We need a crop-spraying drone: four rotors, battery-driven, arms that fold. The buyers are spraying contractors who fly it themselves all season and pay for their own repairs, so a broken blade, leg or arm has to be changed in the yard with ordinary hand tools. Plan on 2,000 a year. It carries 10.7 kg of liquid, a full tank, and has to fly 10 minutes on a charge when it starts full. Full thrust must be at least 1.8 times the full take-off weight, because fields are gusty. I want a metered flow of up to 3.5 L/min, sprayed clear of the frame. The pilot needs a view ahead, and light at dusk.

One person lifts it onto a pickup, so 22 kg at most with the battery in and the tank empty. Folded, without tools, it has to go in a space 900 x 900 mm and 750 mm high. The contractors already own chargers and packs, so it must take their pack: 12 cells, 44.4 V, 16 Ah, 178 x 222 x 120 mm, 4.2 kg. They refill with the pack in place, through an opening at least 80 mm clear. Tilted 8 degrees any way, the tank must still run down to less than 0.2 L. It gets wet with chemicals all day and is hosed off at night. Landings are rough: count on 2.4 g with a full tank.

We have our own assembly hall, machine shop and welding bay. Around us are the usual suppliers for sheet metal, castings, forgings, composites, rubber, extrusions, springs, injection, blow and rotational moulding, circuit boards, wiring and finishing. Motors, pumps and electronics we buy in.

---

**What the load asks of the rotors**

I budget 16.2 kg dry, of which the pack is 4.2 kg. Adding up the pieces gives about 18.6 kg, an estimate still to be weighed, so I size the drives for the heavier figure: 18.6 + 10.7 = 29.3 kg, or 72 N a rotor in hover.

The pack holds 44.4 V x 16 Ah = 710 Wh. A 911 mm rotor sweeps 0.65 m² and needs 483 W of ideal power for 72 N, so about 690 W at the shaft at 70 % efficiency. Four of them at 85 % electrical efficiency draw 3,250 W. That gives 13.1 minutes to empty, and 11 with 15 % kept back. A 762 mm rotor would fold smaller, but needs about 820 W and leaves 9.3 minutes on the same terms. The large rotor wins.

At 2,200 rpm, 690 W is 3.0 N m. The direct-drive outrunner is rated at 3.3 and peaks at 7. A gearbox would allow a smaller motor, but adds gears to seal and maintain. The controller's 75 A limit holds the rotor to 3,400 rpm and an estimated 157 N. Four give 628 N against 287 N of weight, a ratio of 2.2.

**Spreading the rotors and folding them away**

The wheelbase is 1,416 mm, so neighbouring rotor axes stand 1,001 mm apart and the discs clear each other by 90 mm. Each arm folds about a vertical pin, 338 mm out along the arm and 30 beside its axis.

Folding the arms down would drive the front nozzles into the tank. Folding them in pairs toward each other also fails: the hinges are about 478 mm apart along a side, and each outer arm is 440 mm long, so two would overlap. Instead all four swing the same way through 134 degrees, one along each side. With the blades turned back along the arms, the craft is about 760 mm square and 646 mm high. A peg on each pod snaps into a fork on the next arm's hinge.

**A fold without play**

Full thrust bends the fold with 157 N x 0.37 m = 58 N m. A pin and latch would carry that, but any wear becomes rotor wobble. Here the outer half lies in a half-shell tongue of the inner half, and a ribbed sleeve screws over both. It tightens on a 7 degree cone, which presses the halves together. The thread has a 5 mm lead; the sleeve turns four times on it and then slides clear. Nothing senses whether a sleeve is tight, so that goes on the pilot's checklist. A checklist can be skipped, so a safe fold is missed until each has a switch that bars take-off while its sleeve is loose. Still to be worked out are a sealed switch that tells the last quarter turn, 1.25 mm of travel, from a sleeve that is home, and the way of its lead through the inner arm and the bung.

The inner arm is an eight-sided 6063 extrusion, 38 mm across flats where it enters its sockets. The flats stop it twisting. At the body's socket it sees 157 N x 0.533 m = 84 N m, at most 57 MPa on 1,480 mm³, with the screw lands inside left out. Just outside it, two drain holes in the stretched underside raise the stress to as much as 140 at their edges, so the tube's fatigue life has to be worked out before release. The outer arm is a 40 x 37 mm carbon tube, bonded and pinned in the hinge: 47 N m on 1,680 mm³ is 28 MPa.

**Motor pod and propeller**

The pod base and clamp are die-cast A380. The casting takes the controller's heat, and 8,000 sets a year justify the dies. Two pins through saddle and tube set the rotor upright. The rotor runs in two 12 x 24 x 6 bearings, whose spacers are faced to 12.5 mm within 0.02, because their length sets the bearings' play.

The blades are moulded PA6-GF30 and fold at about 3 N on the tip, so one that hits a branch can give way. Two bolts free the hub plate to change them; they are fitted in weighed pairs. At the 4,000 rpm cap a 97 g blade with its centre at about 205 mm pulls 3.5 kN. A bronze bush, seated in hub and hub plate, takes that instead of the bolt. PTFE washers clamp the root flat. I estimate 43 MPa in the neck at 3,400 rpm and flutter from 4,500 rpm; both need testing.

**Pack over tank**

Liquid and pack both have to sit near the middle. A pack on top of the body would cover the satellite receiver and put 4.2 kg high up. I put it in a bay in the tank's top, open at the rear. It is lifted 10 mm over a 9 mm tab and drawn out backward. The filler moves to a nose in front, so the pack never blocks it; its narrowest bore is 93 mm.

The tank is rotomoulded HDPE. Its hollow shape, with bay, lug pockets and funnel, suits that process at 2,000 a year, and no screw pierces the 3 mm wall, because the threaded inserts sit in blind bosses. The keel falls at 17 degrees to a sump, and the nose floor at 10. Two level steps in the keel, which carry pump and meter, hold some liquid back when the tail is low.

**Spray line**

Four nozzles at 1 L/min and 3 bar make 4 L/min. That is 20 W of hydraulic power from a bought 60 W, 5 L/min diaphragm pump under the tank. A turbine meter follows it. One tee feeds both sides, and hoses run up the front legs and under the arms. Each nozzle hangs 284 mm under its rotor's arm, on an aluminium rod in a silicone root that bends when it is struck.

**Body, legs and landing**

Two carbon plates with clamps between them would be light, but leave the electronics open to spray. A moulded PA6-GF30 tub with four arm sockets, under a gasketed ASA canopy, does both jobs with two mouldings.

At 2.4 g the craft presses on its four legs with 690 N, 172 N each. From the skid to the socket's lower end the splayed 20 x 1 mm leg has a 149 mm lever: 25.6 N m on 270 mm³ is 95 MPa. A landing on one skid doubles that to 190, against 240 for 6061-T6. The whole load on a single leg would bend it, at 380. Whether such a landing counts is a question for the buyer; if it does, the legs need a 2 mm wall, which gives 221. Slit collars hold legs, tank and skids, so a bent leg comes off with hand tools.

**Power, leads and water**

The pack's plug feeds a heavy-copper board with four 90 A arm sockets and two fused service sockets. The rotors have no fuse, since one could blow in flight. Arm leads run inside the tubes, with three loose turns that pay out at the fold. Camera and lamps share a die-cast housing on the nose, which is their heat sink. Rubber bungs, glands and gaskets keep spray out, and drain holes let out what gets in. The bungs in the arms' cable ways are slit from the rim to each lead. A whole one would have to be threaded on before the plugs are soldered, so no arm could be changed in the yard; a slit one closes round the leads as it is pushed in.

**Putting it together and taking it apart**

The body gets its lock-out switch, board, camera, sockets and legs. The tank, built up aside, rises between the legs and is clamped. Skids and inner arms follow, then hinges, outer arms, sleeves, pods and nozzles. Avionics and canopy close the body; propellers and pack come last. Nearly everything the contractor touches is screwed. The main bonded exceptions are the outer tube in its hinge half, the stator on its carrier, the potted controller in its pod base, and camera and lamps in their housing, which are changed as units.

**Check against the brief**

- Liquid, 10.7 kg: met, with water filled to the filler's lip.
- Flight, 10 minutes: to be tested; 11 estimated with reserve.
- Thrust, 1.8 times weight: to be tested; 2.2 estimated.
- Flow, 3.5 L/min, clear of the frame: met, 4 by the ratings of pump and nozzles; the fans lie across the arms, 704 mm from the centre and outside the skids.
- View and light: view met, by a camera that looks ahead from the nose; whether the two 3 W lamps are enough at dusk has to be tried.
- Dry mass, 22 kg: met on the 18.6 kg estimate, to be weighed.
- Folded space: met, about 760 x 760 x 646 mm, without tools.
- The contractors' pack: met in size, with 223 mm between the plate's stops for its 222, and 169 under the glands for its 120; the buyer has yet to name its plug.
- Opening, 80 mm, pack in place: met, 93.
- Under 0.2 L left at 8 degrees: missed with the tail low, when about 0.3 L stays on the keel's two level steps; the other ways are to be tested. Both steps must fall more than 8 degrees toward the sump without costing any of the 10.7 L. Pump, meter and hoses hang level from them, so their seats have to be worked out anew, and with them the room that the slopes take.
- Chemicals and hosing: to be tested.
- Landing at 2.4 g: to be tested; by calculation the legs hold on both skids and on one, but not on a single leg, which stays open. Their moulded sockets and the inserts above them are still to be calculated.
- Yard repairs: met for blades, legs and arms. An arm's power plug, 23 mm corner to corner, passes the 28 mm cable way, the slit bung opens for the leads, and the lamp's lead unplugs at the speed controller, so nothing has to be soldered.
- 2,000 a year: the processes suit it; not costed.

Two weak spots are unsolved. Hover uses 3.0 of the motor's 3.3 N m, so hot days need a trial, and a larger motor if this one overheats. The compass sits under the canopy, where hover current disturbs it by an estimated 7 microtesla. Against a horizontal field of about 20 that can turn the heading by 20 degrees, so the compass must move further from the leads or be corrected for their current.

Two more are held in check, not cured. Losing one rotor loses the craft, so the flight controller is set to keep it below 10 m and 8 m/s, inside a fence that the pilot draws 30 m short of anyone, himself included. From that height it falls for 1.4 s and lands 11 m on; braking at an assumed 3 m/s² takes 11 m more.

The battery plug is the only isolator and there is no stop button; the radio stops the rotors, but a wrong touch of it could start them under someone's hands. So a lock-out switch in the body's tail bars the flight controller's pulses, without which rotors and pump stand still. Its contact is open when locked, so a broken lead locks too. The flight controller is set to heed it only while the rotors are stopped, or a lead that broke in flight would drop the craft. A fault in a speed controller would get past it, so the plug comes out before any work on a rotor.

The switches at the folds and the falling steps in the keel are not in the model that follows. Both must be made and tried before its release, with a tank drained at 8 degrees. The fence and the lock-out switch must be tried too, and a slit bung hosed.

design.py (build123d, millimetres) builds the pieces and their assembly, and ends with product, the parts list, where each made piece names the folder of its shop programs. Its other words: bodies: what moves as one, the first standing still; joins: how the copies of a body hold; joints: a tree, each at 0 in the pose drawn; stops: copies that meet at the end of a range; followers: pushed along until they touch; cables: drawn only; order: each copy with the way it comes from, and how far; show: about six seconds of the product at work; limbs: a latch, tab or flap that bends as part of its piece; yearly: how many are made in a year; spec: the ratings, loads, sizes and flows of such a product; drives: what moves each axis; tools: tool points with their payload; balances: it walks, flies, swims or balances; tolerances: datums, sizes and fits that matter, by piece. Part 1 of 4:

FILE: design.py
"""Folding four-rotor crop sprayer. Nose toward -y; arms 1 to 4 are front right, rear right, rear left and front left."""
import math
from functools import cache

from build123d import *


# ---- Layout
WHEELBASE = 1416
ROTOR_R = WHEELBASE / 2
ARM_Z = 526
ARM_ANGLES = (-45, 45, 135, 225)
DRAFT, CORE_DRAFT, CAST_DRAFT = 1, 0.7, 2
SHUT_OFF = 4  # the lean of faces on which a mould's halves shut on each other
SLIT_WAIST = 1.6  # a collar's slit at its narrowest, where the blades of the mould's halves meet
INSERT_WALL = 0.5  # a heat-set insert stands this much over its thread
CLEAR = {3: 3.4, 4: 4.5, 5: 5.5, 6: 6.6}  # clearance holes

# ---- Body: z from the arm axis
BODY_HALF = [(60, -173), (144, -89), (126, 0), (144, 89), (60, 173)]
NOSE_Y = BODY_HALF[0][1]
ARM_FACE = (BODY_HALF[0][0] - NOSE_Y) / math.sqrt(2)
BODY_TOP, BODY_BOTTOM, BODY_CHAMFER, BODY_WALL = 26, -40, 10, 3
RIB_TOP, RIB_T, WELL = 9, 1.6, 100  # ribs round a central well
TIE_TOP, LEG_BOSS_TOP = BODY_TOP - 3, BODY_BOTTOM + 15
RIB_FILLET, BOSS_FILLET = 1, 0.6  # in the corners of ribs, towers and cells; at the root of a boss that stands free
BAY_RIBS, SIDE_RIBS, BAY_CROSS_RIB = (-39, -13, 13, 39), (-26, 0, 26), 124
SOCKET_END, SPIGOT_D, SPIGOT_LENGTH, CABLE_WAY = 112.5, 46, 10, 28
SOCKET_CELL, SOCKET_CELL_HALF, SOCKET_CELL_TOP = (115.5, 144), 20.6, -10  # cored from below
ARM_SLOT, ARM_SLOTS, ARM_SLOT_PITCH, ARM_SLOT_WIDTH = (146.5, 161), 5, 8.6, 6.8  # a row of slots in the chamfer under each arm
SOCKET_SCREWS = (128, 152)
TOWER_R, TOWER_CORE_R = 5, 2.7
CANOPY_SCREWS = [(72, -143, 41.5), (126, -66, 46), (126, 66, 40), (72, 143, 41.5)]  # x, y, seat of the head
CANOPY_GRIP = 8
DECK_Z, DECK_T, DECK_POST_R = 26, 2.5, 97
DECK_POSTS = [(DECK_POST_R, 0), (0, DECK_POST_R), (-DECK_POST_R, 0), (0, -DECK_POST_R)]
SIDE_GROOVES = (16, 44, 70)
NOSE_TEETH, NOSE_TOOTH_PITCH = 11, 9
BATTERY_GLANDS, SERVICE_GLANDS = [(-15, 40), (15, 40)], [(-76, y) for y in (-24, 0, 24)]
WEEP_HOLES, WEEP_D = [(0, -80), (0, 80)], 2.5  # they drain the well
POWER_LEAD_D, SIGNAL_LEAD_D = 4.5, 2.4
ARM_LEADS = [(3.5, -2, POWER_LEAD_D), (-3.5, -2, POWER_LEAD_D), (0, 4, SIGNAL_LEAD_D)]  # y, z and size of plus, minus and the pulse line in the bung
BUNG_FLANGE, BUNG_LENGTH, BUNG_SLIT = (32, 2), 6, 0.3  # a knife slits the bung from its rim to each lead, so that it goes on behind the plugs
GLAND_D, GLAND_PITCH, GLAND_THREAD, GLAND_HEIGHT, GLAND_BOSS_R = 12, 1.5, 8, 22, 8.5  # M12 x 1.5

# ---- Canopy: an arched spine between two sloping wings
GASKET_T, GASKET_SQUEEZE, GASKET_WIDTH = 3, 1, 4
CANOPY_Z = BODY_TOP + GASKET_T - GASKET_SQUEEZE
CANOPY_WALL, CANOPY_LEAN, CANOPY_ARCH, CANOPY_SWEEP = 2.2, 10, 415, 70
CANOPY_SLOT = (4.6, 3.6)  # under each screw's head; the slots point to the middle, which centres the canopy and takes up the two mouldings' shrinkage
CANOPY_BOSS_R, CANOPY_HEAD_R = 4.4, 3.3
GATE_PAD = (6, 3.5)  # an upright land on the tail, where the gate is cut off clear of the gasket
CROWN_Z, RIDGE, RIDGE_FOOT, WING_SLOPE = 83, (52, 80), (61, 74.5), 0.29
SCOOP_START, SCOOP_FALL = (25, 67), 8.5  # y and z of the sunk facet's front end; its slope to the tail
SHOULDER_Z, SHOULDER_LINE = 41.5, ((126, 4), (92, 141))

# ---- Camera: y from the nose, z from the arm axis
# The die-cast housing is the heat sink of lamps and camera: their 6 W warm it by about 20 K in flight and 45 K in still air.
CAMERA_Z, CAMERA_DEPTH, CAMERA_WALL = 7, 34, 1.6
HEADLAMP_X, HEADLAMP_D, LENS_D, LENS_DROP = 35, 15, 14, 3
CAMERA_SCREWS, CAMERA_BOSS_R, CAMERA_TAP = [(-19, 6), (19, 6)], 3, 9  # M3
CAMERA_HALF_HEIGHT, CAMERA_WEEP_Z = 17, 4  # a drain hole in the underside
GROMMET_HOLE, CAMERA_LEAD_D = 6, 3
LOCKOUT_HOLE, LOCKOUT_DEPTH = 20, 20  # a snap-in switch in the tail, as high as the camera
NOSE_HOLES = [(0, -LENS_DROP, GROMMET_HOLE), *((x, y, CLEAR[3]) for x, y in CAMERA_SCREWS)]

# ---- Arms: x from the centre
INNER_TUBE_X, INNER_TUBE_LENGTH, INNER_AF, INNER_CORNER_R, INNER_WALL = 116, 218, 38, 7, 1.5
INNER_STOCK, INNER_RUN_OUT = 0.2, 1  # the extrusion is so much larger on each side; its ends are milled to size, a little further than the sockets reach
INNER_PAD, INNER_PAD_WIDTH = 4.5, 6  # screw lands inside the four flats
SOCKET_PLAY, SOCKET_DRAFT, SOCKET_STOCK = 0.1, 0.6, 0.1  # the sockets are moulded small and milled straight
SEAL_D, SEAL_LENGTH, SEAL_FLUTES, SEAL_FLUTE = 54, 19, 40, (1.8, 0.8)
TUBE_D, TUBE_BORE = 40, 37
HOSE_D, MAIN_HOSE_D, MAIN_HOSE_BORE, HOSE_DROP, CLIP_WIDTH, CLIP_WALL = 8, 12, 9, 31, 6, 1.5
HOSE_CLIPS_X, LEG_HOSE_DROP = (238, 501), 18
LEAD_IN, TUBE_WEEPS = 1.5, [(195, -5), (195, 5)]  # the sockets' flared mouths; drain holes in the tube's underside
SLACK_X, SLACK_R, SLACK_TURNS = (154, 322), 9, 3  # the leads lie in loose turns in the inner tube, and pay out the 50 mm that the fold takes

# ---- Fold: x from the butt face
HINGE_X, PIVOT_Y = 338, 30
ROOT_LENGTH, ROOT_D, ROOT_SCREWS = 68, 46, (-55, -24)
LUG_GAP, LUG_TOP, LUG_FRONT, PAD_Y = 22.5, 28, 8, -29.5
LUG_PLAN = [(LUG_FRONT, -31), (LUG_FRONT, 35), (4, 38.5), (-12, 38.5), (-17, 33), (-15, 22), (-4, 9), (-4, -31)]
FAN_CELLS = [[(-14.5, 32), (-6.5, 31.5), (-6, 36), (-11, 36)], [(-13, 23.5), (-5.5, 26.5), (-6.5, 29.5), (-14.5, 30)],
             [(-11.5, 21.5), (-5, 14), (-2, 23.5), (-4.5, 25)], [(-2, 11), (5.5, 4), (5.5, 25), (0.5, 23.5)]]
PAD_CELLS = ((-25.5, -19.6), (-14.4, -1), (1, 14.4), (19.6, 25.5))
CORE_R, SHELL_R, TIP_SHELL_R, TONGUE_END = 22, 24.3, 23.8, 46
LOCK_PITCH, LOCK_TURNS, LOCK_FROM = 5, 3, 13.5  # one right-hand helix, moulded half on the tongue and half on the tip
LOCK_HEIGHT, LOCK_CREST, LOCK_FLANK = 1.5, 1.3, 30
LOCK_PLAY, LOCK_GROOVE, LOCK_LAG, LOCK_RELIEF = 0.3, 1.4, 0.15, 7.5  # the sleeve's groove: play on the radius, width of its floor, shift toward the slack flank, run-out
LOCK_CHAMFER = LOCK_HEIGHT + 0.05  # at both ends of the sleeve's thread, so that it runs out blunt
SEAT_FROM, SEAT_ANGLE, SEAT_GAP = 37, 7, 0.02  # the sleeve tightens on a cone over both halves, and so presses the tongue onto the tip
TIP_LENGTH, TIP_NOSE_D, TIP_SEAT, TIP_PIN_X, TIP_BORE = 68, 45, 6, 60, TUBE_D + 0.2  # the bore leaves room for epoxy
KNUCKLE_R, KNUCKLE_WEB, PIVOT_HOLE = 7.5, (1, 5.5), 5.1
PIVOT_WASHER_D, PIVOT_WASHER_BORE, PIVOT_WASHER_T = 16, 8.4, 1  # the washers sit on spigots of the knuckle
SLEEVE_FROM, SLEEVE_TO, SLEEVE_D, SLEEVE_RIBS, SLEEVE_SHOULDER = 10, 75, 57, 24, TIP_LENGTH + 2
SLEEVE_TURNS = 13  # four on the thread; the rest of the way the sleeve slides
STOW_X, STOW_WIDTH, STOW_T, STOW_TOP, STOW_SCREW_Z = 2, 12, 3.8, 23, 17
FOLD = 134  # the peg of the pod's clamp then stands in the fork of the next arm's clip
PEG, PEG_X, PEG_Y = 6, 49, 21  # from the rotor's axis
HORN_ROOT, HORN_T, HORN_TOP, HORN_BOTTOM, HORN_CLEAR = 26, 4, -13, -24, 0.7  # a cast horn carries the peg under the lamp's flank, clear of the lens
JAW_T, JAW_ROOT, JAW_TOP, JAW_HEIGHT, JAW_PLAY, FORK_BACK = 2.2, 13, -25, 6, 0.1, 5  # the fork lets go at about 50 N, three times what the arm's weight asks
BARB, BARB_HOLD, BARB_LEAD = 0.8, 40, 25  # height; angles of the holding face and of the lead-in

# ---- Pod: x from the rotor axis, z from the tube axis
TUBE_END = 58
POD_X, POD_HALF_WIDTH, POD_BOTTOM, POD_TOP, POD_FLOOR, POD_WALL = (-84, 44), 29, 19, 41, 22, 2.2
SADDLE_X, SADDLE_HALF_WIDTH, SADDLE_BOTTOM = -52, 24, -5
POD_SCREWS = [(x, y) for x in (-27, 21) for y in (-23.5, 23.5)]
COVER_SCREWS = [(-74, -24), (-74, 24)]
SADDLE_HOLES, SADDLE_PIN_D, PIN_LENGTH = (-11, 8), 3, 45  # two pins through saddle and tube set the rotor's axis upright
LEAD_SLOT_X, LEAD_SLOT, LINER_WALL, LINER_FOOT = -65, (26, 18), 1.3, 15
TROUGHS, TROUGH_FLOOR = ((-48, -33), (-21, 15), (27, 39)), 16
POD_WEEPS, POD_WEEP_Z = [sum(trough) / 2 for trough in TROUGHS], TROUGH_FLOOR + 1  # the well drains into the troughs, and each of them through the saddle's side
OUTER_WEEPS = (LEAD_SLOT_X, 38)  # in the carbon tube's underside: under the leads' slot, and short of the lamp
CLAMP_X, CLAMP_HALF_WIDTH, CLAMP_TOP, CLAMP_FLANGE, CLAMP_BOTTOM = (-50, 32), 30.5, -6, -11, -27
KEEL_X, SKIRT_X, SKIRT_HOLE = (-44, 30), (-47, 14), (-18, -16)
CLAMP_RIB_T, CLAMP_RIB_PITCH = 4, 12  # a rib on each side of a screw carries its pull round the tube; the screws take 1.2 N m
PLATE_T, PLATE_CORNER, PLATE_HOLE, CLINCH_HOLE = 2.5, 3, 21.5, 5.4  # the motor plate is the lid of the whole well
COVER_FRONT, COVER_TOP, COVER_HALF_WIDTH, COVER_BROW, COVER_WALL, COVER_LEDGE, COVER_FILLET = -54.4, 62, 20.5, -68, 2, 2.5, 0.5
COVER_RIB_Y, COVER_RIB_T = 9, 1.2  # two ribs hold the motor's plug down on its gasket
PHASE_Y, PHASE_LEAD_D = (-7, 0, 7), 3.5
PHASE_X, PHASE_SOCKET, PHASE_SOCKET_FOOT, PHASE_WINDOW = -68, (10, 22), 34.5, (11, 23)  # the controller's socket stands in a window of the motor plate
PLUG_GASKET, PLUG_GASKET_T, PLUG_GASKET_SQUEEZE = (18, 30), 2, 0.6  # it seals the window and the contacts
PHASE_PLUG_X, PHASE_PLUG_WIDTH, PHASE_PLUG_T = (PHASE_X - PLUG_GASKET[0] / 2, COVER_FRONT - 0.1), PLUG_GASKET[1], 6
PHASE_PLUG_Z = POD_TOP + PLATE_T + PLUG_GASKET_T - PLUG_GASKET_SQUEEZE
LAMP_X, LAMP_END, LAMP_D, LAMP_RIBS, LAMP_SCREW = 46, 70, 47, 8, (51, -27.5)
LAMP_BORE_END, LAMP_FLUTE = TUBE_END + 0.4, 1.5
LAMP_BOARD_D, LAMP_BOARD_T, LAMP_BOARD_FLAT, LAMP_LEAD_Z = 39.4, 1.6, 18.5, 7

# ---- Motor, a 9616 outrunner
MOTOR_Z = POD_TOP + PLATE_T
BELL_D, FLUX_BORE, FLUX_Z, BELL_Z, BELL_RIM_TOP, BELL_TOP, BELL_SPIGOT = 108, 104, 54, 75, 83, 87, 3
STATOR_D, STATOR_BORE, STATOR_Z, STATOR_STACK, STATOR_SLOTS, POLES, AIR_GAP = 98, 40, 55.5, 16, 36, 42, 0.5
CARRIER_D, CARRIER_TOP, CARRIER_SCREW_R = 46, 72, 17.5
BEARING_BORE, BEARING_D, BEARING_WIDTH, BEARING_LAND = 12, 24, 6, 15.8  # 6901
BEARING_TOP = 68
SPACER_LENGTH = BEARING_TOP - MOTOR_Z - 2 * BEARING_WIDTH
SPACER_BAND = 0.02  # the spacers set the bearings' play, so their length is held within this, plus or minus
SHAFT_WASHER_T = 2  # DIN 7349: it carries the screw's clamp past the shaft's end to the inner ring
BELL_CEILING, BELL_FLAT_R = BEARING_TOP + SPACER_LENGTH, 24
BELL_POCKET_FROM, BELL_POCKETS = 18, ((34, 3), (45, 1.5))  # two steps that follow the crown: to radius, depth
SHAFT_HEAD_D, SHAFT_HEAD, SHAFT_FOOT, PRESS = 15, 3, MOTOR_Z + 0.3, 0.04
JOURNAL_D, SHAFT_TAP, INNER_SPACER_D = BEARING_BORE + 0.01, 12, 15.5  # k5
BELL_SKIRT, BELL_RECESS_R = BELL_Z - BELL_SPIGOT, FLUX_BORE / 2 - 2

# ---- Propeller: x along the blade
HUB_SCREWS = [(x, y) for x in (-5.5, 5.5) for y in (-10, 10)]
BLADE_PIVOT, HUB_WIDTH, HUB_T, POST_LENGTH, POST_WIDTH = 37, 28, 10, 37, 12
ROOT_T, ROOT_R, ROOT_REACH, BUSH_D = 5.8, 15, 20, 9.9
BLADE_WASHER_D, BLADE_WASHER_BORE, BLADE_WASHER_T = HUB_WIDTH, 17, 3
EYE_T, EYE_R = 9.5, 8.3  # a boss round the eye centres the washers, and carries the blade's pull into the bush
# Each bolt is tightened until its blade folds with 3 N at the tip, and its locking patch keeps it so.
# It then clamps the root between two flat washers with 700 N, which keeps the root flat under 6 N m; flight asks 3 to 4.5.
HUB_FORK = ROOT_T + 2 * BLADE_WASHER_T
CLAMP_ROOM = 0.5  # post and bush end so far short of the hub plate, which bears on the washers alone
BUSH_SEAT_D, BUSH_SEAT = 10, 2  # the bush stands in seats of hub and plate, and hands them the blade's pull of 3.5 kN at 4000 rpm
BUSH_BORE, BUSH_LENGTH, BOLT_HOLE = 6.1, HUB_FORK + 2 * BUSH_SEAT, 6.2
BLADE_Z = BELL_TOP + HUB_T + HUB_FORK / 2
HUB_POCKET_X, HUB_POCKET, HUB_POCKET_R, HUB_POCKET_DEPTH = 20.5, (17, 20), 4.5, 7  # in the hub's underside
HUB_PLATE_T, HUB_SPINE, HUB_SPINE_WIDTH, HUB_WAIST, SPINE_CHAMFER = 5, 2.5, 12, 15, 0.6
# Span from the pivot; y and z of the leading edge; y and z of the trailing edge; thickness; how fast the section thins toward its tail.
# The neck is full, for strength. Further out the blade stays thick, with the thickness well forward: that stiffens it in twist and keeps its weight at 37 % of the chord.
# Moist, it would flutter from 4500 rpm. At 3400 rpm, the most that its motor gives it, the neck carries 43 MPa.
BLADE_ROWS = [(17, 12, 0, -12, 0, 5, 0.5), (34, 14.5, 0.7, -16.5, -1.3, 5.6, 0.3), (58, 17, 1.5, -24, -6.5, 5.6, 0.6), (88, 22, 3, -37, -13.5, 5.6, 1.2),
              (116, 25, 4, -45, -17, 5.7, 1.7), (150, 24.5, 3.5, -43, -15.5, 5.7, 2), (200, 22, 2, -37.5, -13, 5.7, 2.2), (260, 19, 0, -31.5, -11, 5.4, 2.4),
              (320, 16, -2.5, -26.5, -10.5, 4.5, 2.4), (370, 12.5, -4.5, -22, -10, 3.4, 2.4), (400, 8.5, -6, -19, -10, 2.5, 2.4), (418, 4, -7.5, -16, -10, 1.8, 2.4)]
TRAILING_EDGE, CAMBER = 1, 0.05
BLADE_FOLD = 180 - math.degrees(math.asin((ROOT_R + POST_WIDTH / 2) / (BLADE_PIVOT - (POST_LENGTH - POST_WIDTH) / 2)))

# ---- Nozzle rod: z from the tube axis
ROD_X, ROD_SCREW_SPAN, ROD_FLANGE, ROD_ROOT_D, ROD_ROOT_END = -4, 32, 3.5, 21, -85
ROD_SPACER_D, ROD_SPACER, ROD_WASHER_T = 6, 3, 0.8  # the screws bear on spacers
ROD_D, ROD_WALL, ROD_TOP, ROD_END = 16, 1.5, -58, -222
PLUG_SHANK, PLUG_NECK, PLUG_HEAD, BARB_D = 4, 4, 9, 17.6
ROD_THREAD_D, ROD_THREAD_LENGTH = 14, 10  # M14 x 1
STEM_Z, STEM_ANGLE, STEM_FROM, STEM_LENGTH, STEM_WALL, STEM_HOLE = -103, 45, 5, 33, 1, 8.1
UNION_FROM, UNION_LENGTH, UNION_D, COLLAR_T = 23, 42, 14, 5
NOZZLE_TOP, VALVE_Z, NOZZLE_END, NOZZLE_CAP_END = -208, -240, -266, -281

# ---- Landing gear
SKID_X, SKID_LENGTH, LEG_Y, LEG_SPLAY, LEG_D, LEG_WALL, SKID_WALL = 282, 594, 68, 19.5, 20, 1, 1.5
FOAM_D, FOAM_BORE, FOAM_LENGTH, SKID_PLUG_T = 34, 19, 200, 5
SKID_Z = FOAM_D / 2
COLLAR_R, EAR_REACH, EAR_HALF, EAR_SCREW_X, SLIT, FLANGE_T = 14, 23, 6, 17.5, 2.6, 4
SOCKET_LENGTH, SOCKET_EAR_SCREWS, FLANGE_SCREWS = 52, (-22, -42), [(0, -22), (0, 22), (-30, 0)]
TANK_CLAMP_LENGTH, TANK_CLAMP_SCREWS = 36, (-15, -29)
TEE_R, TEE_HALF_LENGTH, TEE_HEIGHT, TEE_SCREW, TEE_BOSS = 13, 24, 42, 16, 6
LEG_CLIP_Z = 386

# ---- Tank: z from the floor
TANK_HALF = [(55, -228), (114, -198), (180, -120), (180, 112), (114, 186)]
TANK_TOP, TANK_BELT, TANK_BOTTOM = 326, 257, 150
TANK_WALL, TANK_ROUND, TANK_FILLET, TANK_SHOULDER, TANK_DRAFT = 3, 10, 6, 21, 2
CHINE_Z = (205, 186, 190, 240)  # where the bottom meets the walls, at the first four corners from the nose
SUMP_HALF_WIDTH, SUMP_Y, KEEL_SLOPE = 45, (-170, -118), 17  # the bottom falls to a sump from every side
TANK_LITRES = 10.7  # up to the filler's lip
RECESS_HALF, RECESS_FLOOR = [(84, -150), (118, -128), (118, 205)], 287  # the bay is open at the rear
NOTCH_HALF_WIDTH, NOTCH_FLOOR, LEDGE_Y, LEDGE_Z = 30, 279, -181, 268  # the notches drain the bay
LUG_POCKET_X, LUG_POCKET_HALF, LUG_POCKET_TOP, TANK_BOLT_X = 139, 20, 278, 155
FILLER_Y, FILLER_TILT, FILLER_Z, FILLER_HOLE = -245, 12, 310, 100
NOSE_R, NOSE_ROOT_Y, NOSE_SPREAD, NOSE_FLARE, CHIN_Y, CHIN_SLOPE = 80, -158, 7, 9, -216, 10
NECK_D, NECK_PITCH, NECK_BORE, NECK_FLANGE, NECK_THREAD, NECK_TOP = 116, 3, 107, 3, (14, 28), 33  # M116 x 3
CAP_D, CAP_FROM, CAP_WALL, CAP_SEAL_T, CAP_SCALLOPS, VENT_D = 124, 14, 3, 2, 12, 12
NECK_RELIEF_R, COLLAR_BORE, COLLAR_RING = NECK_D / 2 - 1.6, NECK_D - 1.2, 6  # the tether's collar snaps under a bead
NECK_BEAD = NECK_FLANGE + COLLAR_RING + 0.3
CAP_SEAL = (NECK_D - 3, NECK_BORE - 7)
CAP_CEILING = NECK_TOP + 0.8 * CAP_SEAL_T
CAP_TOP = CAP_CEILING + CAP_WALL
TETHER_WIDTH, TETHER_T, TETHER_Y, TETHER_BEND, TETHER_SCREW_Z = 16, 1.5, -76, 14, 8
TETHER_EYE, TETHER_EYE_HOLE, TETHER_PILOT, COLLAR_HEIGHT = 26, 14.4, 2.3, CAP_FROM - NECK_FLANGE - 1
TETHER_SLOT = NECK_THREAD[1] - NECK_THREAD[0]  # the round eye is drawn out to a slot, so that the cap can rise off its thread
VENT_HEAD, VENT_HOLE = (TETHER_T + 0.3, TETHER_T + 2.8), 2
VENT_BORE, VENT_CEILING, VENT_BEAD = 8, VENT_HEAD[0] + 0.5, 0.2  # a bead in the bore keeps the valve's flange against the ceiling
DUCKBILL_FLANGE, DUCKBILL_D, DUCKBILL_LENGTH, DUCKBILL_WALL = (8.4, 1.5), 6.4, 11, 0.6
LEVELS, TICK_RUN, TICK_DEPTH = (260, 268, 275, 284, 299), (54, 76), 0.5  # the scale on the left cheek: 7, 8, 9 and 10 L, and full; from and to along the cheek
TANK_INSERT = {4: (7, 9.5, 8), 6: (9, 11.5, 10)}  # over the knurl, length, depth of the thread
KNURL_GRIP, MELT_ROOM = 0.4, 1.5  # a seat is so much narrower than the knurl and so much deeper than the insert
TANK_INSERT_ROUND = 1.5
TOP_INSERTS = [(x, y) for x in (-134, 134) for y in (-70, 70)] + [(-52, -163), (52, -163)]
TRAY_SIZE, TRAY_T, TRAY_SCREWS = (216, 208), 2, [(x, y) for x in (-99, 99) for y in (-92, 92)]
TRAY_SPACER_D, TRAY_SPACER = 8, 4  # room for the straps and for water under the plate
TRAY_SLOT = (10, 7)  # the slots point to the plate's middle, and take up 3 mm of shrinkage and heat at each screw along them and 1.5 across
TRAY_WASHER_D, TRAY_WASHER_T = 12, 1.6  # DIN 7349, thick enough to span a slot, one on each side; the screws take 1 N m
TRAY_Z = RECESS_FLOOR + TRAY_SPACER + TRAY_WASHER_T
BATTERY, STRAP_Y, STRAP_WIDTH, STRAP_T = (178, 222, 120), (-42, 42), 25, 2
BATTERY_Z, BATTERY_PLUG_Z, BATTERY_POLES = TRAY_Z + TRAY_T, 88, (-10, 10)
TAB_WIDTH, TAB_HEIGHT, TAB_BEND, TAB_Y = 100, 9, 2, BATTERY[1] / 2 + 0.5  # the plate's ends are bent up as stops for the battery

# ---- Spray line: the outlet in the sump; pump, flow meter and tee in one row under two level steps of the keel
OUTLET, OUTLET_D, PIPE_DROP = (27, -146), 20, 28
TEE_ARM, PUMP_PORT, METER_PORT, HOSE_GAP, HOSE_GRIP = 22, 38, 28, 25, 12
PUMP_SCREWS, METER_SCREWS, FOOT_T = [(x, y) for x in (-72, -28) for y in (-31, 31)], [(-19, 10), (19, -10)], 3
FOOT_HOLE, FOOT_WASHER_T = 5.5, 0.8  # the feet's holes leave the M4 screws room for the scatter of the tank's inserts; a washer covers each
PUMP_STEP, METER_STEP = (-62, 199), (58, 222)  # y of the step's front, z of its face
PUMP_Y, PUMP_TAIL, PUMP_SOCKETS, METER_R, METER_SOCKET_Z = -10, -112, (-11, 12), 15, 8
OUTLET_Z, PIPE_Z = TANK_BOTTOM - PIPE_DROP, PUMP_STEP[1] - PIPE_DROP
PUMP_AT = (OUTLET[0], PUMP_Y, PIPE_Z)
METER_AT = (OUTLET[0], PUMP_AT[1] + PUMP_PORT + HOSE_GAP + METER_PORT, PIPE_Z)
MAIN_TEE_AT = (OUTLET[0], METER_AT[1] + METER_PORT + HOSE_GAP + TEE_ARM, PIPE_Z)
SIDE_TEE_AT = (149, LEG_HOSE_DROP - LEG_Y, 487)
ROUND_PLUGS = {12: (8.5, 20, 55), 8: (6.5, 12.5, 43)}  # M12 and M8 plugs to IEC 61076-2: length of the thread, body, whole length

# ---- Distribution board and avionics
VOLTS, FULL_VOLTS = 44.4, 50.4  # twelve cells: nominal, and fully charged
BOARD_SIZE, BOARD_CORNER, BOARD_T, BOARD_Z, BOARD_SCREW = 116, 5, 2, -30, 51
XT90_R, XT90_PITCH, XT30_PITCH = 46, 10.9, 5
LEAD_HOLE, XT90_HOLE, XT30_HOLE = 4.4, 4.5, 1.8
XT30_AT = [(-48, -11), (-48, 11)]  # pump, power module
XT90, XT30 = (21, 10, 18), (10.2, 5.2, 10)
COMPASS_Y = -128  # on a tongue in the nose, far from the battery's and the rotors' current
# The deck is a stiff cross between its posts: its first mode lies over 200 Hz, and the blades pass at 57 to 133 Hz. The leads go down through its open corners.
DECK_HALF = [(12, COMPASS_Y - 23), (23, COMPASS_Y - 12), (23, -112), (16, -100), (16, -38), (32, -22), (90, -22), (104, -10), (104, 10), (90, 22), (32, 22), (16, 38), (16, 92), (8, 104)]
DECK_WINDOW = 26  # it lightens the tongue
CONTROLLER, POWER_MODULE, RECEIVER, MODULE_R, PAD_T = (40, 56, 16), (34, 50, 14), (28, 44, 12), 66, 1

UP, DOWN = (Align.CENTER, Align.CENTER, Align.MIN), (Align.CENTER, Align.CENTER, Align.MAX)
ALONG_X, ALONG_Y = Rot(0, 90, 0), Rot(-90, 0, 0)
CUT, KEEP = Mode.SUBTRACT, Mode.INTERSECT


def sin(degrees):
    return math.sin(math.radians(degrees))


def cos(degrees):
    return math.cos(math.radians(degrees))


def tan(degrees):
    return math.tan(math.radians(degrees))


def up(z):
    return Pos(0, 0, z)


def both_sides(half):
    return [*half, *((-x, y) for x, y in reversed(half))]


def rectangle(x0, x1, y0, y1):
    return [(x0, y0), (x1, y0), (x1, y1), (x0, y1)]


def inset(outline, by):
    """An anticlockwise outline with every side moved inward."""
    corners = [Vector(*p) for p in outline]
    normals = [Vector(0, 0, 1).cross(b - a).normalized() for a, b in zip(corners, corners[1:] + corners[:1])]
    moved = [p + (m + n) * (by / (1 + m.dot(n))) for p, m, n in zip(corners, normals[-1:] + normals, normals)]
    return [(p.X, p.Y) for p in moved]


def stack(outline, *levels):
    """A faceted solid through the outline at levels of (z, inset)."""
    rings = [[(x, y, z) for x, y in inset(outline, by)] for z, by in sorted(levels)]
    sides = [[low[k - 1], low[k], high[k], high[k - 1]] for low, high in zip(rings, rings[1:]) for k in range(len(outline))]
    return Solid(Shell([Face(Wire.make_polygon(corners)) for corners in (rings[0][::-1], *sides, rings[-1])]))


def drafted(outline, z0, z1, draft=DRAFT):
    """The outline at z0, narrowing toward z1."""
    return stack(outline, (z0, 0), (z1, abs(z1 - z0) * tan(draft)))


def post(x, y, r, z0, z1, draft=0.0):
    """A round of radius r at z0, narrowing toward z1."""
    at, height = Plane(origin=(x, y, z0), z_dir=(0, 0, z1 - z0)), abs(z1 - z0)
    return Solid.make_cone(r, r - height * tan(draft), height, at) if draft else Solid.make_cylinder(r, height, at)


def slab(x0, x1, y0, y1, z0, z1):
    return Solid.make_box(x1 - x0, y1 - y0, z1 - z0, Plane(origin=(x0, y0, z0)))


def turned(profile, axis=Axis.Z):
    """A solid of revolution from (radius, place along the axis) corners."""
    corners = [(s, r, 0) if axis == Axis.X else (r, 0, s) for r, s in profile]
    return Solid.revolve(Face(Wire.make_polygon(corners)), 360, axis)


def hull(planes, grow=0.0):
    """The convex solid behind planes of (point, outward normal), each moved outward by grow."""
    solid = slab(-600, 600, -600, 600, -600, 600)
    for point, normal in planes:
        solid = solid.split(Plane(origin=Vector(point) + Vector(normal).normalized() * grow, z_dir=normal), Keep.BOTTOM)
    return solid


def slit_blades(width, start, end, xs, zs):
    """A slit across y, within the spans xs and zs, as the blades of two mould halves, the lower and the upper.
    They shut on each other along the slanted line from start to end (x, z), where the slit has its width; each thickens away from that line."""
    (x, z), lean = start, tan(SOCKET_DRAFT)
    slope = (end[1] - z) / (end[0] - x)
    room = slab(*xs, -2 * width, 2 * width, *zs)
    return [room & hull([((x, 0, z), (way * slope, 0, -way)), *(((x, side * width / 2, z), (way * slope * lean, side, -way * lean)) for side in (-1, 1))]) for way in (-1, 1)]


def corners(part, inside):
    """The edges at which two faces meet in an inside corner, or else in an outside one; blunt ones are left out."""
    sides = {}
    for face in part.faces():
        for edge in face.edges():
            sides.setdefault(edge, []).append((face.normal_at(edge @ 0.5), edge % 0.5))
    turn = -1 if inside else 1
    return ShapeList(edge for edge, ((normal, along), *others) in sides.items() if others and turn * normal.cross(others[0][0]).dot(along) > sin(25))


def off_levels(edges, *levels):
    """The edges that lie at none of these heights."""
    return [edge for edge in edges if all(abs((edge @ 0.5).Z - z) > 0.01 for z in levels)]


def octagons(*stations):
    """The inner tube's section along x, through stations of (x, across flats)."""
    with BuildPart() as bar:
        for x, across_flats in stations:
            with BuildSketch(Plane.YZ.offset(x)) as section:
                RegularPolygon(across_flats / 2, 8, major_radius=False, rotation=22.5)
                fillet(section.vertices(), INNER_CORNER_R + (across_flats - INNER_AF) / 2)
        loft(ruled=True)
    return bar.part


def octagon(across_flats, x0, x1, draft=0.0):
    """Widening toward x1."""
    return octagons((x0, across_flats), (x1, across_flats + 2 * abs(x1 - x0) * tan(draft)))


def tube_socket(seat, mouth, beyond, machined):
    """The room for an inner tube along x, carried on beyond its flared mouth: straight once milled, small and drafted as moulded."""
    out, throat = math.copysign(1, mouth - seat), INNER_AF + (SOCKET_PLAY if machined else -SOCKET_STOCK)
    floor, flare = throat if machined else throat - 2 * abs(mouth - seat) * tan(SOCKET_DRAFT), INNER_AF + LEAD_IN
    return octagons((seat, floor), (mouth - out * (flare - throat), throat), (mouth + out * 0.5, flare + 0.5), (mouth + out * beyond, flare + 1))


def leg_x(z):
    return SKID_X - (z - SKID_Z) * tan(LEG_SPLAY)


def leg_run(z):
    """From the skid's axis along a leg to the height z."""
    return (z - SKID_Z) / cos(LEG_SPLAY)


TURNS = [Rot(0, 0, angle) for angle in ARM_ANGLES]
SIDES = [Rot(0, 0, 0), Rot(0, 0, 180)]
LEVEL = Rot(0, LEG_SPLAY, 0)  # the horizontal, seen from a leg
FILLER = Pos(0, FILLER_Y, FILLER_Z) * Rot(FILLER_TILT, 0, 0)
CHIN = Plane(origin=(0, CHIN_Y, TANK_BELT), z_dir=(0, sin(CHIN_SLOPE), cos(CHIN_SLOPE)))  # the widest line of the nose
FLIP = Rot(180, 0, 0)
CANOPY_SEATS = [(side * x, y, z) for side in (1, -1) for x, y, z in CANOPY_SCREWS]
BOARD_SCREWS = [(x, y) for x in (-BOARD_SCREW, BOARD_SCREW) for y in (-BOARD_SCREW, BOARD_SCREW)]
LEG_SCREWS = [(side * (leg_x(ARM_Z + BODY_BOTTOM) + x), side * (leg + y)) for side in (1, -1) for leg in (-LEG_Y, LEG_Y) for x, y in FLANGE_SCREWS]
TANK_BOLTS = [(side * TANK_BOLT_X, side * y) for side in (1, -1) for y in (-LEG_Y, LEG_Y)]
PUMP_INSERTS = [Pos(at[0] + x, at[1] + y, z) * FLIP for at, screws, (_, z) in ((PUMP_AT, PUMP_SCREWS, PUMP_STEP), (METER_AT, METER_SCREWS, METER_STEP)) for x, y in screws]
TANK_INSERTS = [*(Pos(x, y, TANK_TOP) for x, y in TOP_INSERTS), *(Pos(x, y, RECESS_FLOOR) for x, y in TRAY_SCREWS), *PUMP_INSERTS]
LUG_INSERTS = [Pos(x, y, LUG_POCKET_TOP) * FLIP for x, y in TANK_BOLTS]
CAMERA_AT = Pos(0, NOSE_Y + (BODY_TOP - CAMERA_Z) * tan(DRAFT), CAMERA_Z) * Rot(90 + DRAFT, 0, 0)  # z out of the nose, y up
LOCKOUT_AT = SIDES[1] * CAMERA_AT  # z out of the tail, y up
SOCKET_TOP = INNER_AF / 2 + 3.3
KNUCKLE_TOP = LUG_GAP + (PIVOT_Y - 5) * tan(SOCKET_DRAFT) - PIVOT_WASHER_T
GLANDS = [*BATTERY_GLANDS, *SERVICE_GLANDS]
SOCKET_MOUTH, ROOT_SEAT = ARM_FACE + SPIGOT_LENGTH, INNER_TUBE_X + INNER_TUBE_LENGTH - HINGE_X
INNER_ENDS = (round(SOCKET_MOUTH - INNER_TUBE_X) + INNER_RUN_OUT, ROOT_LENGTH + ROOT_SEAT + INNER_RUN_OUT)  # the milled lengths, at the body and at the hinge
OUTER_TUBE_X = HINGE_X + TIP_SEAT
OUTER_TUBE_LENGTH = ROTOR_R + TUBE_END - OUTER_TUBE_X
CARRIER_SCREWS = [(CARRIER_SCREW_R * cos(angle), CARRIER_SCREW_R * sin(angle)) for angle in (45, 135, 225, 315)]
PLATE_HOLES = [([(0, 0)], PLATE_HOLE), (CARRIER_SCREWS, CLEAR[4]), (POD_SCREWS, CLINCH_HOLE), (COVER_SCREWS, CLEAR[3])]
ROD_SCREWS = (-ROD_SCREW_SPAN / 2, ROD_SCREW_SPAN / 2)
STEM = Pos(0, 0, STEM_Z) * Rot(0, -STEM_ANGLE, 0)
LUG_REACH = leg_x(LUG_POCKET_TOP) - TANK_BOLT_X
LEG_RUN = leg_run(ARM_Z + BODY_BOTTOM)
# Where the peg of the arm before stands when that arm is folded, seen from this arm's fold; it comes in along y
CATCH = Pos(-HINGE_X, 0) * Rot(0, 0, -90) * Pos(HINGE_X, PIVOT_Y) * Rot(0, 0, FOLD) * Pos(ROTOR_R - HINGE_X + PEG_X, PEG_Y - PIVOT_Y)


# ---------------------------------------------------------------- body and canopy
def body_skin(wall, top):
    knee = BODY_BOTTOM + BODY_CHAMFER + 0.4 * wall
    lean = lambda z: (BODY_TOP - z) * tan(DRAFT) + wall
    return stack(both_sides(BODY_HALF), (top, lean(top)), (knee, lean(knee)), (BODY_BOTTOM + wall, lean(knee) + BODY_CHAMFER - 0.6 * wall))


def rib(a, b, top=RIB_TOP, thickness=RIB_T):
    """A rib that stands on the floor from a to b."""
    run = Vector(*b) - Vector(*a)
    blade = drafted(rectangle(0, run.length, -thickness / 2, thickness / 2), top, BODY_BOTTOM + 1, -CORE_DRAFT)
    return Pos(*a) * Rot(0, 0, math.degrees(math.atan2(run.Y, run.X))) * blade


def socket_bore(machined):
    with BuildPart() as bore:
        add(tube_socket(INNER_TUBE_X, SOCKET_MOUTH, 1, machined))
        add(ALONG_X * post(0, 0, CABLE_WAY / 2, INNER_TUBE_X + 1, SOCKET_END - 2, DRAFT))
    return bore.part


@cache
def make_body(machined=True):
    flat = SOCKET_TOP * tan(22.5)
    with BuildPart() as socket:  # a tunnel that stands on the floor
        with BuildSketch(Plane.YZ.offset(SOCKET_END)):
            Polygon(*both_sides([(SOCKET_TOP + 1, BODY_BOTTOM), (SOCKET_TOP, flat), (flat, SOCKET_TOP)]), align=None)
        extrude(amount=ARM_FACE - SOCKET_END)
        split(bisect_by=Plane(origin=(SOCKET_END, 0, BODY_BOTTOM), z_dir=(1, 0, -tan(DRAFT))))
    towers = [(x, y, seat - CANOPY_GRIP) for x, y, seat in CANOPY_SEATS] + [(x, y, DECK_Z) for x, y in DECK_POSTS]
    ribs = [rib((-76, -WELL), (76, -WELL)), rib((WELL, -76), (WELL, 76)), rib((-106, -BAY_CROSS_RIB), (106, -BAY_CROSS_RIB)),
            *(rib((x, -WELL), (x, NOSE_Y)) for x in BAY_RIBS), *(rib((WELL, y), (140, y)) for y in SIDE_RIBS)]
    ties = [rib((x, y), (x + math.copysign(14, x), y + math.copysign(14, y) * (abs(y) > WELL)), TIE_TOP, 2.4) for x, y, _ in CANOPY_SEATS]
    with BuildPart() as inside:
        add([*(turn * socket.part for turn in TURNS), *(side * blade for side in SIDES for blade in ribs), *ties,
             *(post(x, y, TOWER_R, top, BODY_BOTTOM, -DRAFT) for x, y, top in towers),
             *(post(x, y, 4, BOARD_Z, BODY_BOTTOM, -DRAFT) for x, y in BOARD_SCREWS),
             *(post(x, y, GLAND_BOSS_R, BODY_BOTTOM + GLAND_THREAD, BODY_BOTTOM, -DRAFT) for x, y in GLANDS),
             *(post(x, y, 5, LEG_BOSS_TOP, BODY_BOTTOM, -DRAFT) for x, y in LEG_SCREWS)])
        add(body_skin(BODY_WALL / 2, 60), mode=KEEP)
    with BuildPart() as cells:  # the sockets are cored from below, round the leg screws
        slots = [rectangle(*ARM_SLOT, y - ARM_SLOT_WIDTH / 2, y + ARM_SLOT_WIDTH / 2) for y in ((k - ARM_SLOTS // 2) * ARM_SLOT_PITCH for k in range(ARM_SLOTS))]
        add([turn * drafted(cell, BODY_BOTTOM - 1, SOCKET_CELL_TOP, CORE_DRAFT) for turn in TURNS for cell in (rectangle(*SOCKET_CELL, -SOCKET_CELL_HALF, SOCKET_CELL_HALF), *slots)])
        jacket = octagon(2 * SOCKET_TOP, SOCKET_END, ARM_FACE)
        add([*(turn * jacket for turn in TURNS), *(post(x, y, 4.6, BODY_BOTTOM - 2, 0, -DRAFT) for x, y in LEG_SCREWS)], mode=CUT)
        fillet(off_levels(corners(cells.part, inside=False), BODY_BOTTOM - 1), RIB_FILLET)
    with BuildPart() as tub:
        add(body_skin(0, BODY_TOP))
        add(body_skin(BODY_WALL, BODY_TOP + 1), mode=CUT)
        fillet(corners(tub.part, inside=True), BODY_WALL / 2)
        add(inside.part)
        fillet([edge for edge in off_levels(corners(tub.part, inside=True), RIB_TOP, TIE_TOP, LEG_BOSS_TOP) if not edge.is_closed], RIB_FILLET)
        fillet([edge for edge in corners(tub.part, inside=True) if edge.is_closed], BOSS_FILLET)
    teeth = [(k - NOSE_TEETH // 2) * NOSE_TOOTH_PITCH for k in range(NOSE_TEETH)]
    (waist, _), (hip, hip_y) = BODY_HALF[2:4]
    groove = Rot(0, 0, -math.degrees(math.atan2(hip - waist, hip_y))) * drafted(rectangle(-3, 3, -2.2, 2.2), BODY_BOTTOM, BODY_TOP - 9)
    grooves = [Pos(waist + (hip - waist) * y / hip_y + 0.3, y) * groove for y in SIDE_GROOVES]
    bore = socket_bore(machined)
    with BuildPart() as body:
        add([drafted(rectangle(x - 1.5, x + 1.5, NOSE_Y + 1.5, NOSE_Y + 13), BODY_BOTTOM + BODY_CHAMFER + 1, BODY_BOTTOM + 1.5, 2) for x in teeth])
        add([turn * ALONG_X * post(0, 0, SPIGOT_D / 2, ARM_FACE - 2, SOCKET_MOUTH, DRAFT) for turn in TURNS])
        add(body_skin(BODY_WALL / 2, BODY_TOP), mode=CUT)
        add(tub.part)
        add([*grooves, *(g.mirror(Plane.YZ) for g in grooves)], mode=CUT)
        add([cells.part, *(turn * bore for turn in TURNS), *(CAMERA_AT * post(x, y, d / 2, 1, -BODY_WALL - 1) for x, y, d in NOSE_HOLES if machined),
             *([LOCKOUT_AT * post(0, 0, LOCKOUT_HOLE / 2, 1, -BODY_WALL - 1)] if machined else []),
             *(turn * post(x, 0, CLEAR[3] / 2, 0, SOCKET_TOP + 1) for turn in TURNS for x in SOCKET_SCREWS),
             *(post(x, y, WEEP_D / 2, BODY_BOTTOM, BODY_BOTTOM + BODY_WALL, DRAFT) for x, y in WEEP_HOLES),
             *(post(x, y, 1.5 + INSERT_WALL, top, top - 8) for x, y, top in towers),
             *(post(x, y, TOWER_CORE_R, top - 10.5, BODY_BOTTOM - 1, -DRAFT) for x, y, top in towers),
             *(post(x, y, 1.5 + INSERT_WALL, BOARD_Z, BOARD_Z - 7.5) for x, y in BOARD_SCREWS),
             *(post(x, y, 2 + INSERT_WALL, BODY_BOTTOM, BODY_BOTTOM + 8) for x, y in LEG_SCREWS),
             *(post(x, y, 2.4, BODY_BOTTOM, SOCKET_CELL_TOP - 3.2 if abs(y) > LEG_Y else BODY_BOTTOM + 12, DRAFT) for x, y in LEG_SCREWS),
             *(post(x, y, GLAND_D / 2 if machined else GLAND_D / 2 - 1, BODY_BOTTOM, BODY_BOTTOM + GLAND_THREAD, 0 if machined else DRAFT) for x, y in GLANDS)], mode=CUT)
    return body.part


def make_cable_bung(machined=True):
    """It shuts an arm's cable way; squeezed into it, it closes on the leads. x from the socket's inner end."""
    r, (flange_d, flange_t) = CABLE_WAY / 2 + 0.2, BUNG_FLANGE
    with BuildPart() as bung:
        add(turned([(0, -flange_t), (flange_d / 2 - 0.1, -flange_t), (flange_d / 2, 0), (r, 0), (r - 0.1, BUNG_LENGTH - 2), (r - 1.2, BUNG_LENGTH), (0, BUNG_LENGTH)], Axis.X))
        add([ALONG_X * post(-z, y, d / 2 + 0.05, -flange_t, BUNG_LENGTH) for y, z, d in ARM_LEADS], mode=CUT)
        if machined:
            add([Rot(math.degrees(math.atan2(z, y)), 0, 0) * slab(-flange_t, BUNG_LENGTH, math.hypot(y, z), flange_d, -BUNG_SLIT / 2, BUNG_SLIT / 2) for y, z, _ in ARM_LEADS], mode=CUT)
    return bung.part


def make_gasket():
    with BuildPart() as gasket:
        with BuildSketch():
            Polygon(*both_sides(BODY_HALF), align=None)
            Polygon(*inset(both_sides(BODY_HALF), GASKET_WIDTH), align=None, mode=CUT)
        extrude(amount=GASKET_T)
    return gasket.part


def canopy_skin(wall):
    """The canopy's outer body, or with a wall the room under it."""
    axis_z, wing_end = RIDGE[1] - CANOPY_ARCH, (160, RIDGE_FOOT[1] - WING_SLOPE * (160 - RIDGE_FOOT[0]))
    section = inset(both_sides([(wing_end[0], 0), wing_end, RIDGE_FOOT, RIDGE]), wall)
    (ax, ay), (bx, by) = SHOULDER_LINE
    scoop = [((0, *SCOOP_START), (0, -sin(SCOOP_FALL), -cos(SCOOP_FALL))), ((0, *SCOOP_START), (0, -1, -1)),
             ((RIDGE_FOOT[0] + 5, 0, SCOOP_START[1] - 7), (-1, 0, -0.35))]
    shoulder = [((0, 0, SHOULDER_Z), (0, 0, -1)), ((ax, ay, SHOULDER_Z), Vector(ay - by, bx - ax, 0).normalized() + Vector(0, 0, -0.3))]
    with BuildPart() as skin:
        with BuildSketch(Plane(up(axis_z) * Rot(90 - CANOPY_SWEEP / 2, 0, 0) * Pos(0, -axis_z))):
            with BuildLine():
                Polyline(*section[4:], *section[:4])
                ThreePointArc(section[3], (0, CROWN_Z - wall), section[4])
            make_face()
        revolve(axis=Axis((0, 0, axis_z), (1, 0, 0)), revolution_arc=CANOPY_SWEEP)
        base = CANOPY_Z - wall
        add(stack(both_sides(BODY_HALF), (base, wall * (1 - tan(CANOPY_LEAN))), (90, wall + (90 - CANOPY_Z) * tan(CANOPY_LEAN))), mode=KEEP)
        for facet in (hull(scoop, wall), hull(shoulder, wall)):
            sunk = facet if wall else facet.fillet(CANOPY_WALL / 2, facet.edges())  # the creases at the foot of the facets are rounded
            add([sunk, sunk.mirror(Plane.YZ)], mode=CUT)
    return skin.part


@cache
def make_canopy():
    with BuildPart() as screw_hole:
        with BuildSketch():
            SlotOverall(*CANOPY_SLOT)
        extrude(amount=-CANOPY_GRIP - 1, taper=-SOCKET_DRAFT)
        add(post(0, 0, CANOPY_HEAD_R, 0, 8, -1.5))
    with BuildPart() as room:
        add(canopy_skin(CANOPY_WALL))
        fillet(off_levels(corners(room.part, inside=False), CANOPY_Z - CANOPY_WALL), CANOPY_WALL / 2)
    with BuildPart() as bosses:
        for x, y, seat in CANOPY_SEATS:
            add(post(x, y, CANOPY_BOSS_R, seat - CANOPY_GRIP, seat + 8, -DRAFT))
        add(canopy_skin(CANOPY_WALL / 2), mode=KEEP)
    with BuildPart() as canopy:
        add([canopy_skin(0), drafted(rectangle(-GATE_PAD[0] / 2, GATE_PAD[0] / 2, -NOSE_Y - CANOPY_WALL, -NOSE_Y), CANOPY_Z, CANOPY_Z + GATE_PAD[1])])
        add(room.part, mode=CUT)
        add(bosses.part)
        fillet([edge for edge in corners(canopy.part, inside=True) if any(math.dist(tuple(edge @ 0.5)[:2], seat[:2]) < CANOPY_BOSS_R + 1 for seat in CANOPY_SEATS)], BOSS_FILLET)
        for x, y, seat in CANOPY_SEATS:
            add(Pos(x, y, seat) * Rot(0, 0, math.degrees(math.atan2(y, x))) * screw_hole.part, mode=CUT)
    return canopy.part


def camera_skin(wall):
    front = CAMERA_DEPTH - wall
    with BuildPart() as skin:
        add(stack(both_sides([(24, -CAMERA_HALF_HEIGHT), (HEADLAMP_X + 3, -9), (HEADLAMP_X + 3, 8), (24, CAMERA_HALF_HEIGHT)]), (-wall, wall), (front - 9, wall + 1), (front, wall + 4.5)))
        for x in (-HEADLAMP_X, HEADLAMP_X):
            add(post(x, 0, 13.5 - wall, -wall, front + 1, 3))
    return skin.part

def make_camera_housing(machined=True):
    with BuildPart() as housing:
        add(camera_skin(0))
        add(camera_skin(CAMERA_WALL), mode=CUT)
        for x, y in CAMERA_SCREWS:
            add(post(x, y, CAMERA_BOSS_R, 0, CAMERA_DEPTH - 1, -DRAFT))
        for x, y, d in ((-HEADLAMP_X, 0, HEADLAMP_D), (HEADLAMP_X, 0, HEADLAMP_D), (0, -LENS_DROP, LENS_D)):
            add(post(x, y, d / 2 + 0.05, CAMERA_DEPTH + 1, CAMERA_DEPTH - 3, -CAST_DRAFT), mode=CUT)
        if machined:
            add([post(x, y, r, 0, depth) for x, y in CAMERA_SCREWS for r, depth in ((1.5, CAMERA_TAP), (1.25, CAMERA_TAP + 2))], mode=CUT)
            add(ALONG_Y * post(0, -CAMERA_WEEP_Z, WEEP_D / 2, -CAMERA_HALF_HEIGHT, 3 - CAMERA_HALF_HEIGHT), mode=CUT)
    return housing.part


def make_deck():
    with BuildPart() as deck:
        with BuildSketch() as plan:
            Polygon(*both_sides(DECK_HALF), align=None)
            fillet(plan.vertices(), 6)
            with Locations(*DECK_POSTS):
                Circle(CLEAR[3] / 2, mode=CUT)
            with Locations((0, COMPASS_Y)):
                Circle(DECK_WINDOW / 2, mode=CUT)
        extrude(amount=DECK_T)
    return deck.part


# ---------------------------------------------------------------- tank
def rounded(core, radius):
    return core.offset_3d([], radius, kind=Kind.ARC)


def creases(part):
    """The edges at which two faces meet at an angle."""
    normals = {}
    for face in part.faces():
        for edge in face.edges():
            normals.setdefault(edge, []).append(face.normal_at(edge @ 0.5))
    return [edge for edge, (one, *others) in normals.items() if others and one.dot(others[0]) < 0.99]


def recesses(wall):
    """What is sunk into the tank, each with round inner corners: the battery bay, the side notches, the pockets for the lugs and the steps of the keel."""
    r, above, below = TANK_FILLET, TANK_TOP + 20, TANK_BOTTOM - 20
    bay = stack(both_sides(RECESS_HALF), (RECESS_FLOOR + r, r + 3.5), (above, r - 3.2))
    notch = drafted(rectangle(95, 220, -NOTCH_HALF_WIDTH + r, NOTCH_HALF_WIDTH - r), NOTCH_FLOOR + r, above, -15)
    pockets = [drafted(rectangle(LUG_POCKET_X + r, 220, y - LUG_POCKET_HALF + r, y + LUG_POCKET_HALF - r), LUG_POCKET_TOP - r, below, -2) for y in (-LEG_Y, LEG_Y)]
    steps = [drafted(rectangle(-220, 220, y + r, 220), z - r, below, -45) for y, z in (PUMP_STEP, METER_STEP)]
    return [*(rounded(core, r + wall) for core in (bay, *steps)), *(side * rounded(core, r + wall) for core in (notch, *pockets) for side in SIDES)]


def funnel():
    """The planes of the bottom, each with its normal pointing into the tank: the keel, the bow, and two on each side."""
    bow, cheek, shoulder, hip = (Vector(x, y, z) for (x, y), z in zip(TANK_HALF, CHINE_Z))
    front, rear = (Vector(SUMP_HALF_WIDTH, y, TANK_BOTTOM) for y in SUMP_Y)
    sides = [(shoulder, (shoulder - cheek).cross(front - cheek)), (shoulder, (hip - shoulder).cross(rear - shoulder))]
    planes = [(rear, Vector(0, -sin(KEEL_SLOPE), cos(KEEL_SLOPE))), (front, (bow - front).cross(Vector(1, 0, 0))), *sides,
              *((Vector(-p.X, p.Y, p.Z), Vector(-n.X, n.Y, n.Z)) for p, n in sides)]
    return [Plane(origin=point, z_dir=normal) for point, normal in planes]


def tank_skin(wall):
    """The tank's outer body, or with a wall the room inside it."""
    r, fillet_r, reach, foot = TANK_ROUND, TANK_FILLET, NOSE_R - wall, TANK_BELT - 20
    with BuildPart() as belly:
        add(stack(both_sides(TANK_HALF), (TANK_BOTTOM + r, r + (TANK_BELT - TANK_BOTTOM - r) * tan(TANK_DRAFT)), (TANK_BELT, r), (TANK_TOP - r, r + TANK_SHOULDER)))
        for plane in funnel():
            split(bisect_by=plane.offset(r))
    ledge = drafted(rectangle(-150, 150, -300, LEDGE_Y - fillet_r - 8), LEDGE_Z + fillet_r, TANK_TOP + 20, -10)
    x, y, back = reach * cos(NOSE_SPREAD), FILLER_Y - reach * sin(NOSE_SPREAD), NOSE_ROOT_Y - wall
    root = x + (back - y) * tan(NOSE_SPREAD)
    with BuildPart() as nose:
        with BuildSketch(Plane.XY.offset(foot)):
            with BuildLine():
                Polyline((x, y), (root, back), (-root, back), (-x, y))
                ThreePointArc((-x, y), (0, FILLER_Y - reach), (x, y))
            make_face()
        extrude(amount=TANK_TOP + 5 - foot, taper=NOSE_FLARE)
        split(bisect_by=Plane(FILLER).offset(-wall), keep=Keep.BOTTOM)
        split(bisect_by=CHIN.offset(wall - fillet_r))
        chin, *_, top = nose.faces().sort_by(Axis.Z)
        fillet(chin.edges().sort_by(Axis.Y)[:-1] + top.edges().sort_by(Axis.Y)[:-1], fillet_r - wall)
    with BuildPart() as skin:
        add(rounded(belly.solid(), r - wall))
        add(rounded(ledge, fillet_r + wall), mode=CUT)
        for recess in recesses(wall):
            add(recess, mode=CUT)
        fillet(creases(skin.part), fillet_r - wall)
        add(nose.part)
    return skin.part


def insert_seats(wall):
    """The seats of the inserts, or with a wall the bosses that close over them."""
    seats = []
    for d, places in ((4, TANK_INSERTS), (6, LUG_INSERTS)):
        outside, length, _ = TANK_INSERT[d]
        with BuildPart() as seat:
            Cylinder((outside - KNURL_GRIP) / 2 + wall, length + MELT_ROOM + wall, align=DOWN)
            fillet(seat.edges().sort_by(Axis.Z)[0], TANK_INSERT_ROUND + wall)
        seats += [place * seat.part for place in places]
    return seats


def level_ticks():
    """Notches in the shoulder of the left cheek; the floor of each lies at its level."""
    (x0, y0), (x1, y1) = TANK_HALF[1:3]
    cheek = Pos(-x0, y0) * Rot(0, 0, math.degrees(math.atan2(y1 - y0, x0 - x1)))
    slope = TANK_SHOULDER / (TANK_TOP - TANK_ROUND - TANK_BELT)
    face = lambda z: TANK_ROUND * (math.hypot(1, slope) - 1) - (z - TANK_BELT) * slope
    return [cheek * drafted(rectangle(*TICK_RUN, face(z) - TICK_DEPTH, 5), z, z + 4, -TANK_DRAFT) for z in LEVELS]


@cache
def tank_room():
    with BuildPart() as room:
        add(tank_skin(TANK_WALL))
        add(insert_seats(TANK_WALL), mode=CUT)
    return room.part


@cache
def make_tank():
    with BuildPart() as tank:
        add(tank_skin(0))
        add(tank_room(), mode=CUT)
        add([*insert_seats(0), *level_ticks(), post(*OUTLET, OUTLET_D / 2, TANK_BOTTOM - 1, TANK_BOTTOM + TANK_WALL + 1), FILLER * post(0, 0, FILLER_HOLE / 2, 1, -TANK_WALL - 1)], mode=CUT)
    return tank.part


# ---------------------------------------------------------------- propeller
def aerofoil_point(row, u, side):
    """On a blade's section at the share u of its chord: on top (side 1), underneath (-1) or on the camber line (0)."""
    span, lead_y, lead_z, trail_y, trail_z, thickness, tail = row
    lead = Vector(span, lead_y, lead_z)
    chord = Vector(span, trail_y, trail_z) - lead
    camber = CAMBER * max(chord.length - 25, 0)
    crest = 1 / (1 + 2 * tail)
    half = ((thickness / math.sqrt(crest) - TRAILING_EDGE) * ((1 - u) / (1 - crest)) ** tail + TRAILING_EDGE) * math.sqrt(u) / 2
    return lead + chord * u + chord.normalized().cross(Vector(1, 0, 0)) * (4 * camber * u * (1 - u) + side * half)


def aerofoil(row):
    """A cambered section with a round nose and a blunt trailing edge."""
    steps = (1, 0.75, 0.5, 0.28, 0.12, 0.03)
    points = [*(aerofoil_point(row, u, 1) for u in steps), aerofoil_point(row, 0, 0), *(aerofoil_point(row, u, -1) for u in reversed(steps))]
    runs = [-u - 0.12 * math.sqrt(u) for u in steps]
    return Wire([Edge.make_spline(points, parameters=[*runs, 0, *(-run for run in reversed(runs))]), Edge.make_line(points[-1], points[0])])


@cache
def make_blade_ccw():
    with BuildPart() as blade:
        with BuildSketch():
            with Locations((ROOT_REACH / 2, 0)):
                SlotCenterToCenter(ROOT_REACH, 2 * ROOT_R)
        extrude(amount=ROOT_T / 2, both=True, taper=2)
        add([post(0, 0, EYE_R, 0, side * EYE_T / 2, 2) for side in (-1, 1)])
        add(Solid.make_loft([aerofoil(row) for row in BLADE_ROWS]))
        add(blade_eye(), mode=CUT)
    return blade.part


def blade_eye():
    """The blade's eye, drafted from both faces to a waist that runs on the bush."""
    r, half = BUSH_D / 2 + 0.1, EYE_T / 2
    return turned([(0, -half), (r + 0.06, -half), (r, 0), (r + 0.06, half), (0, half)])


def make_blade_cw():
    with BuildPart() as blade:
        add(make_blade_ccw())
        mirror(about=Plane.XZ, mode=Mode.REPLACE)
    return blade.part
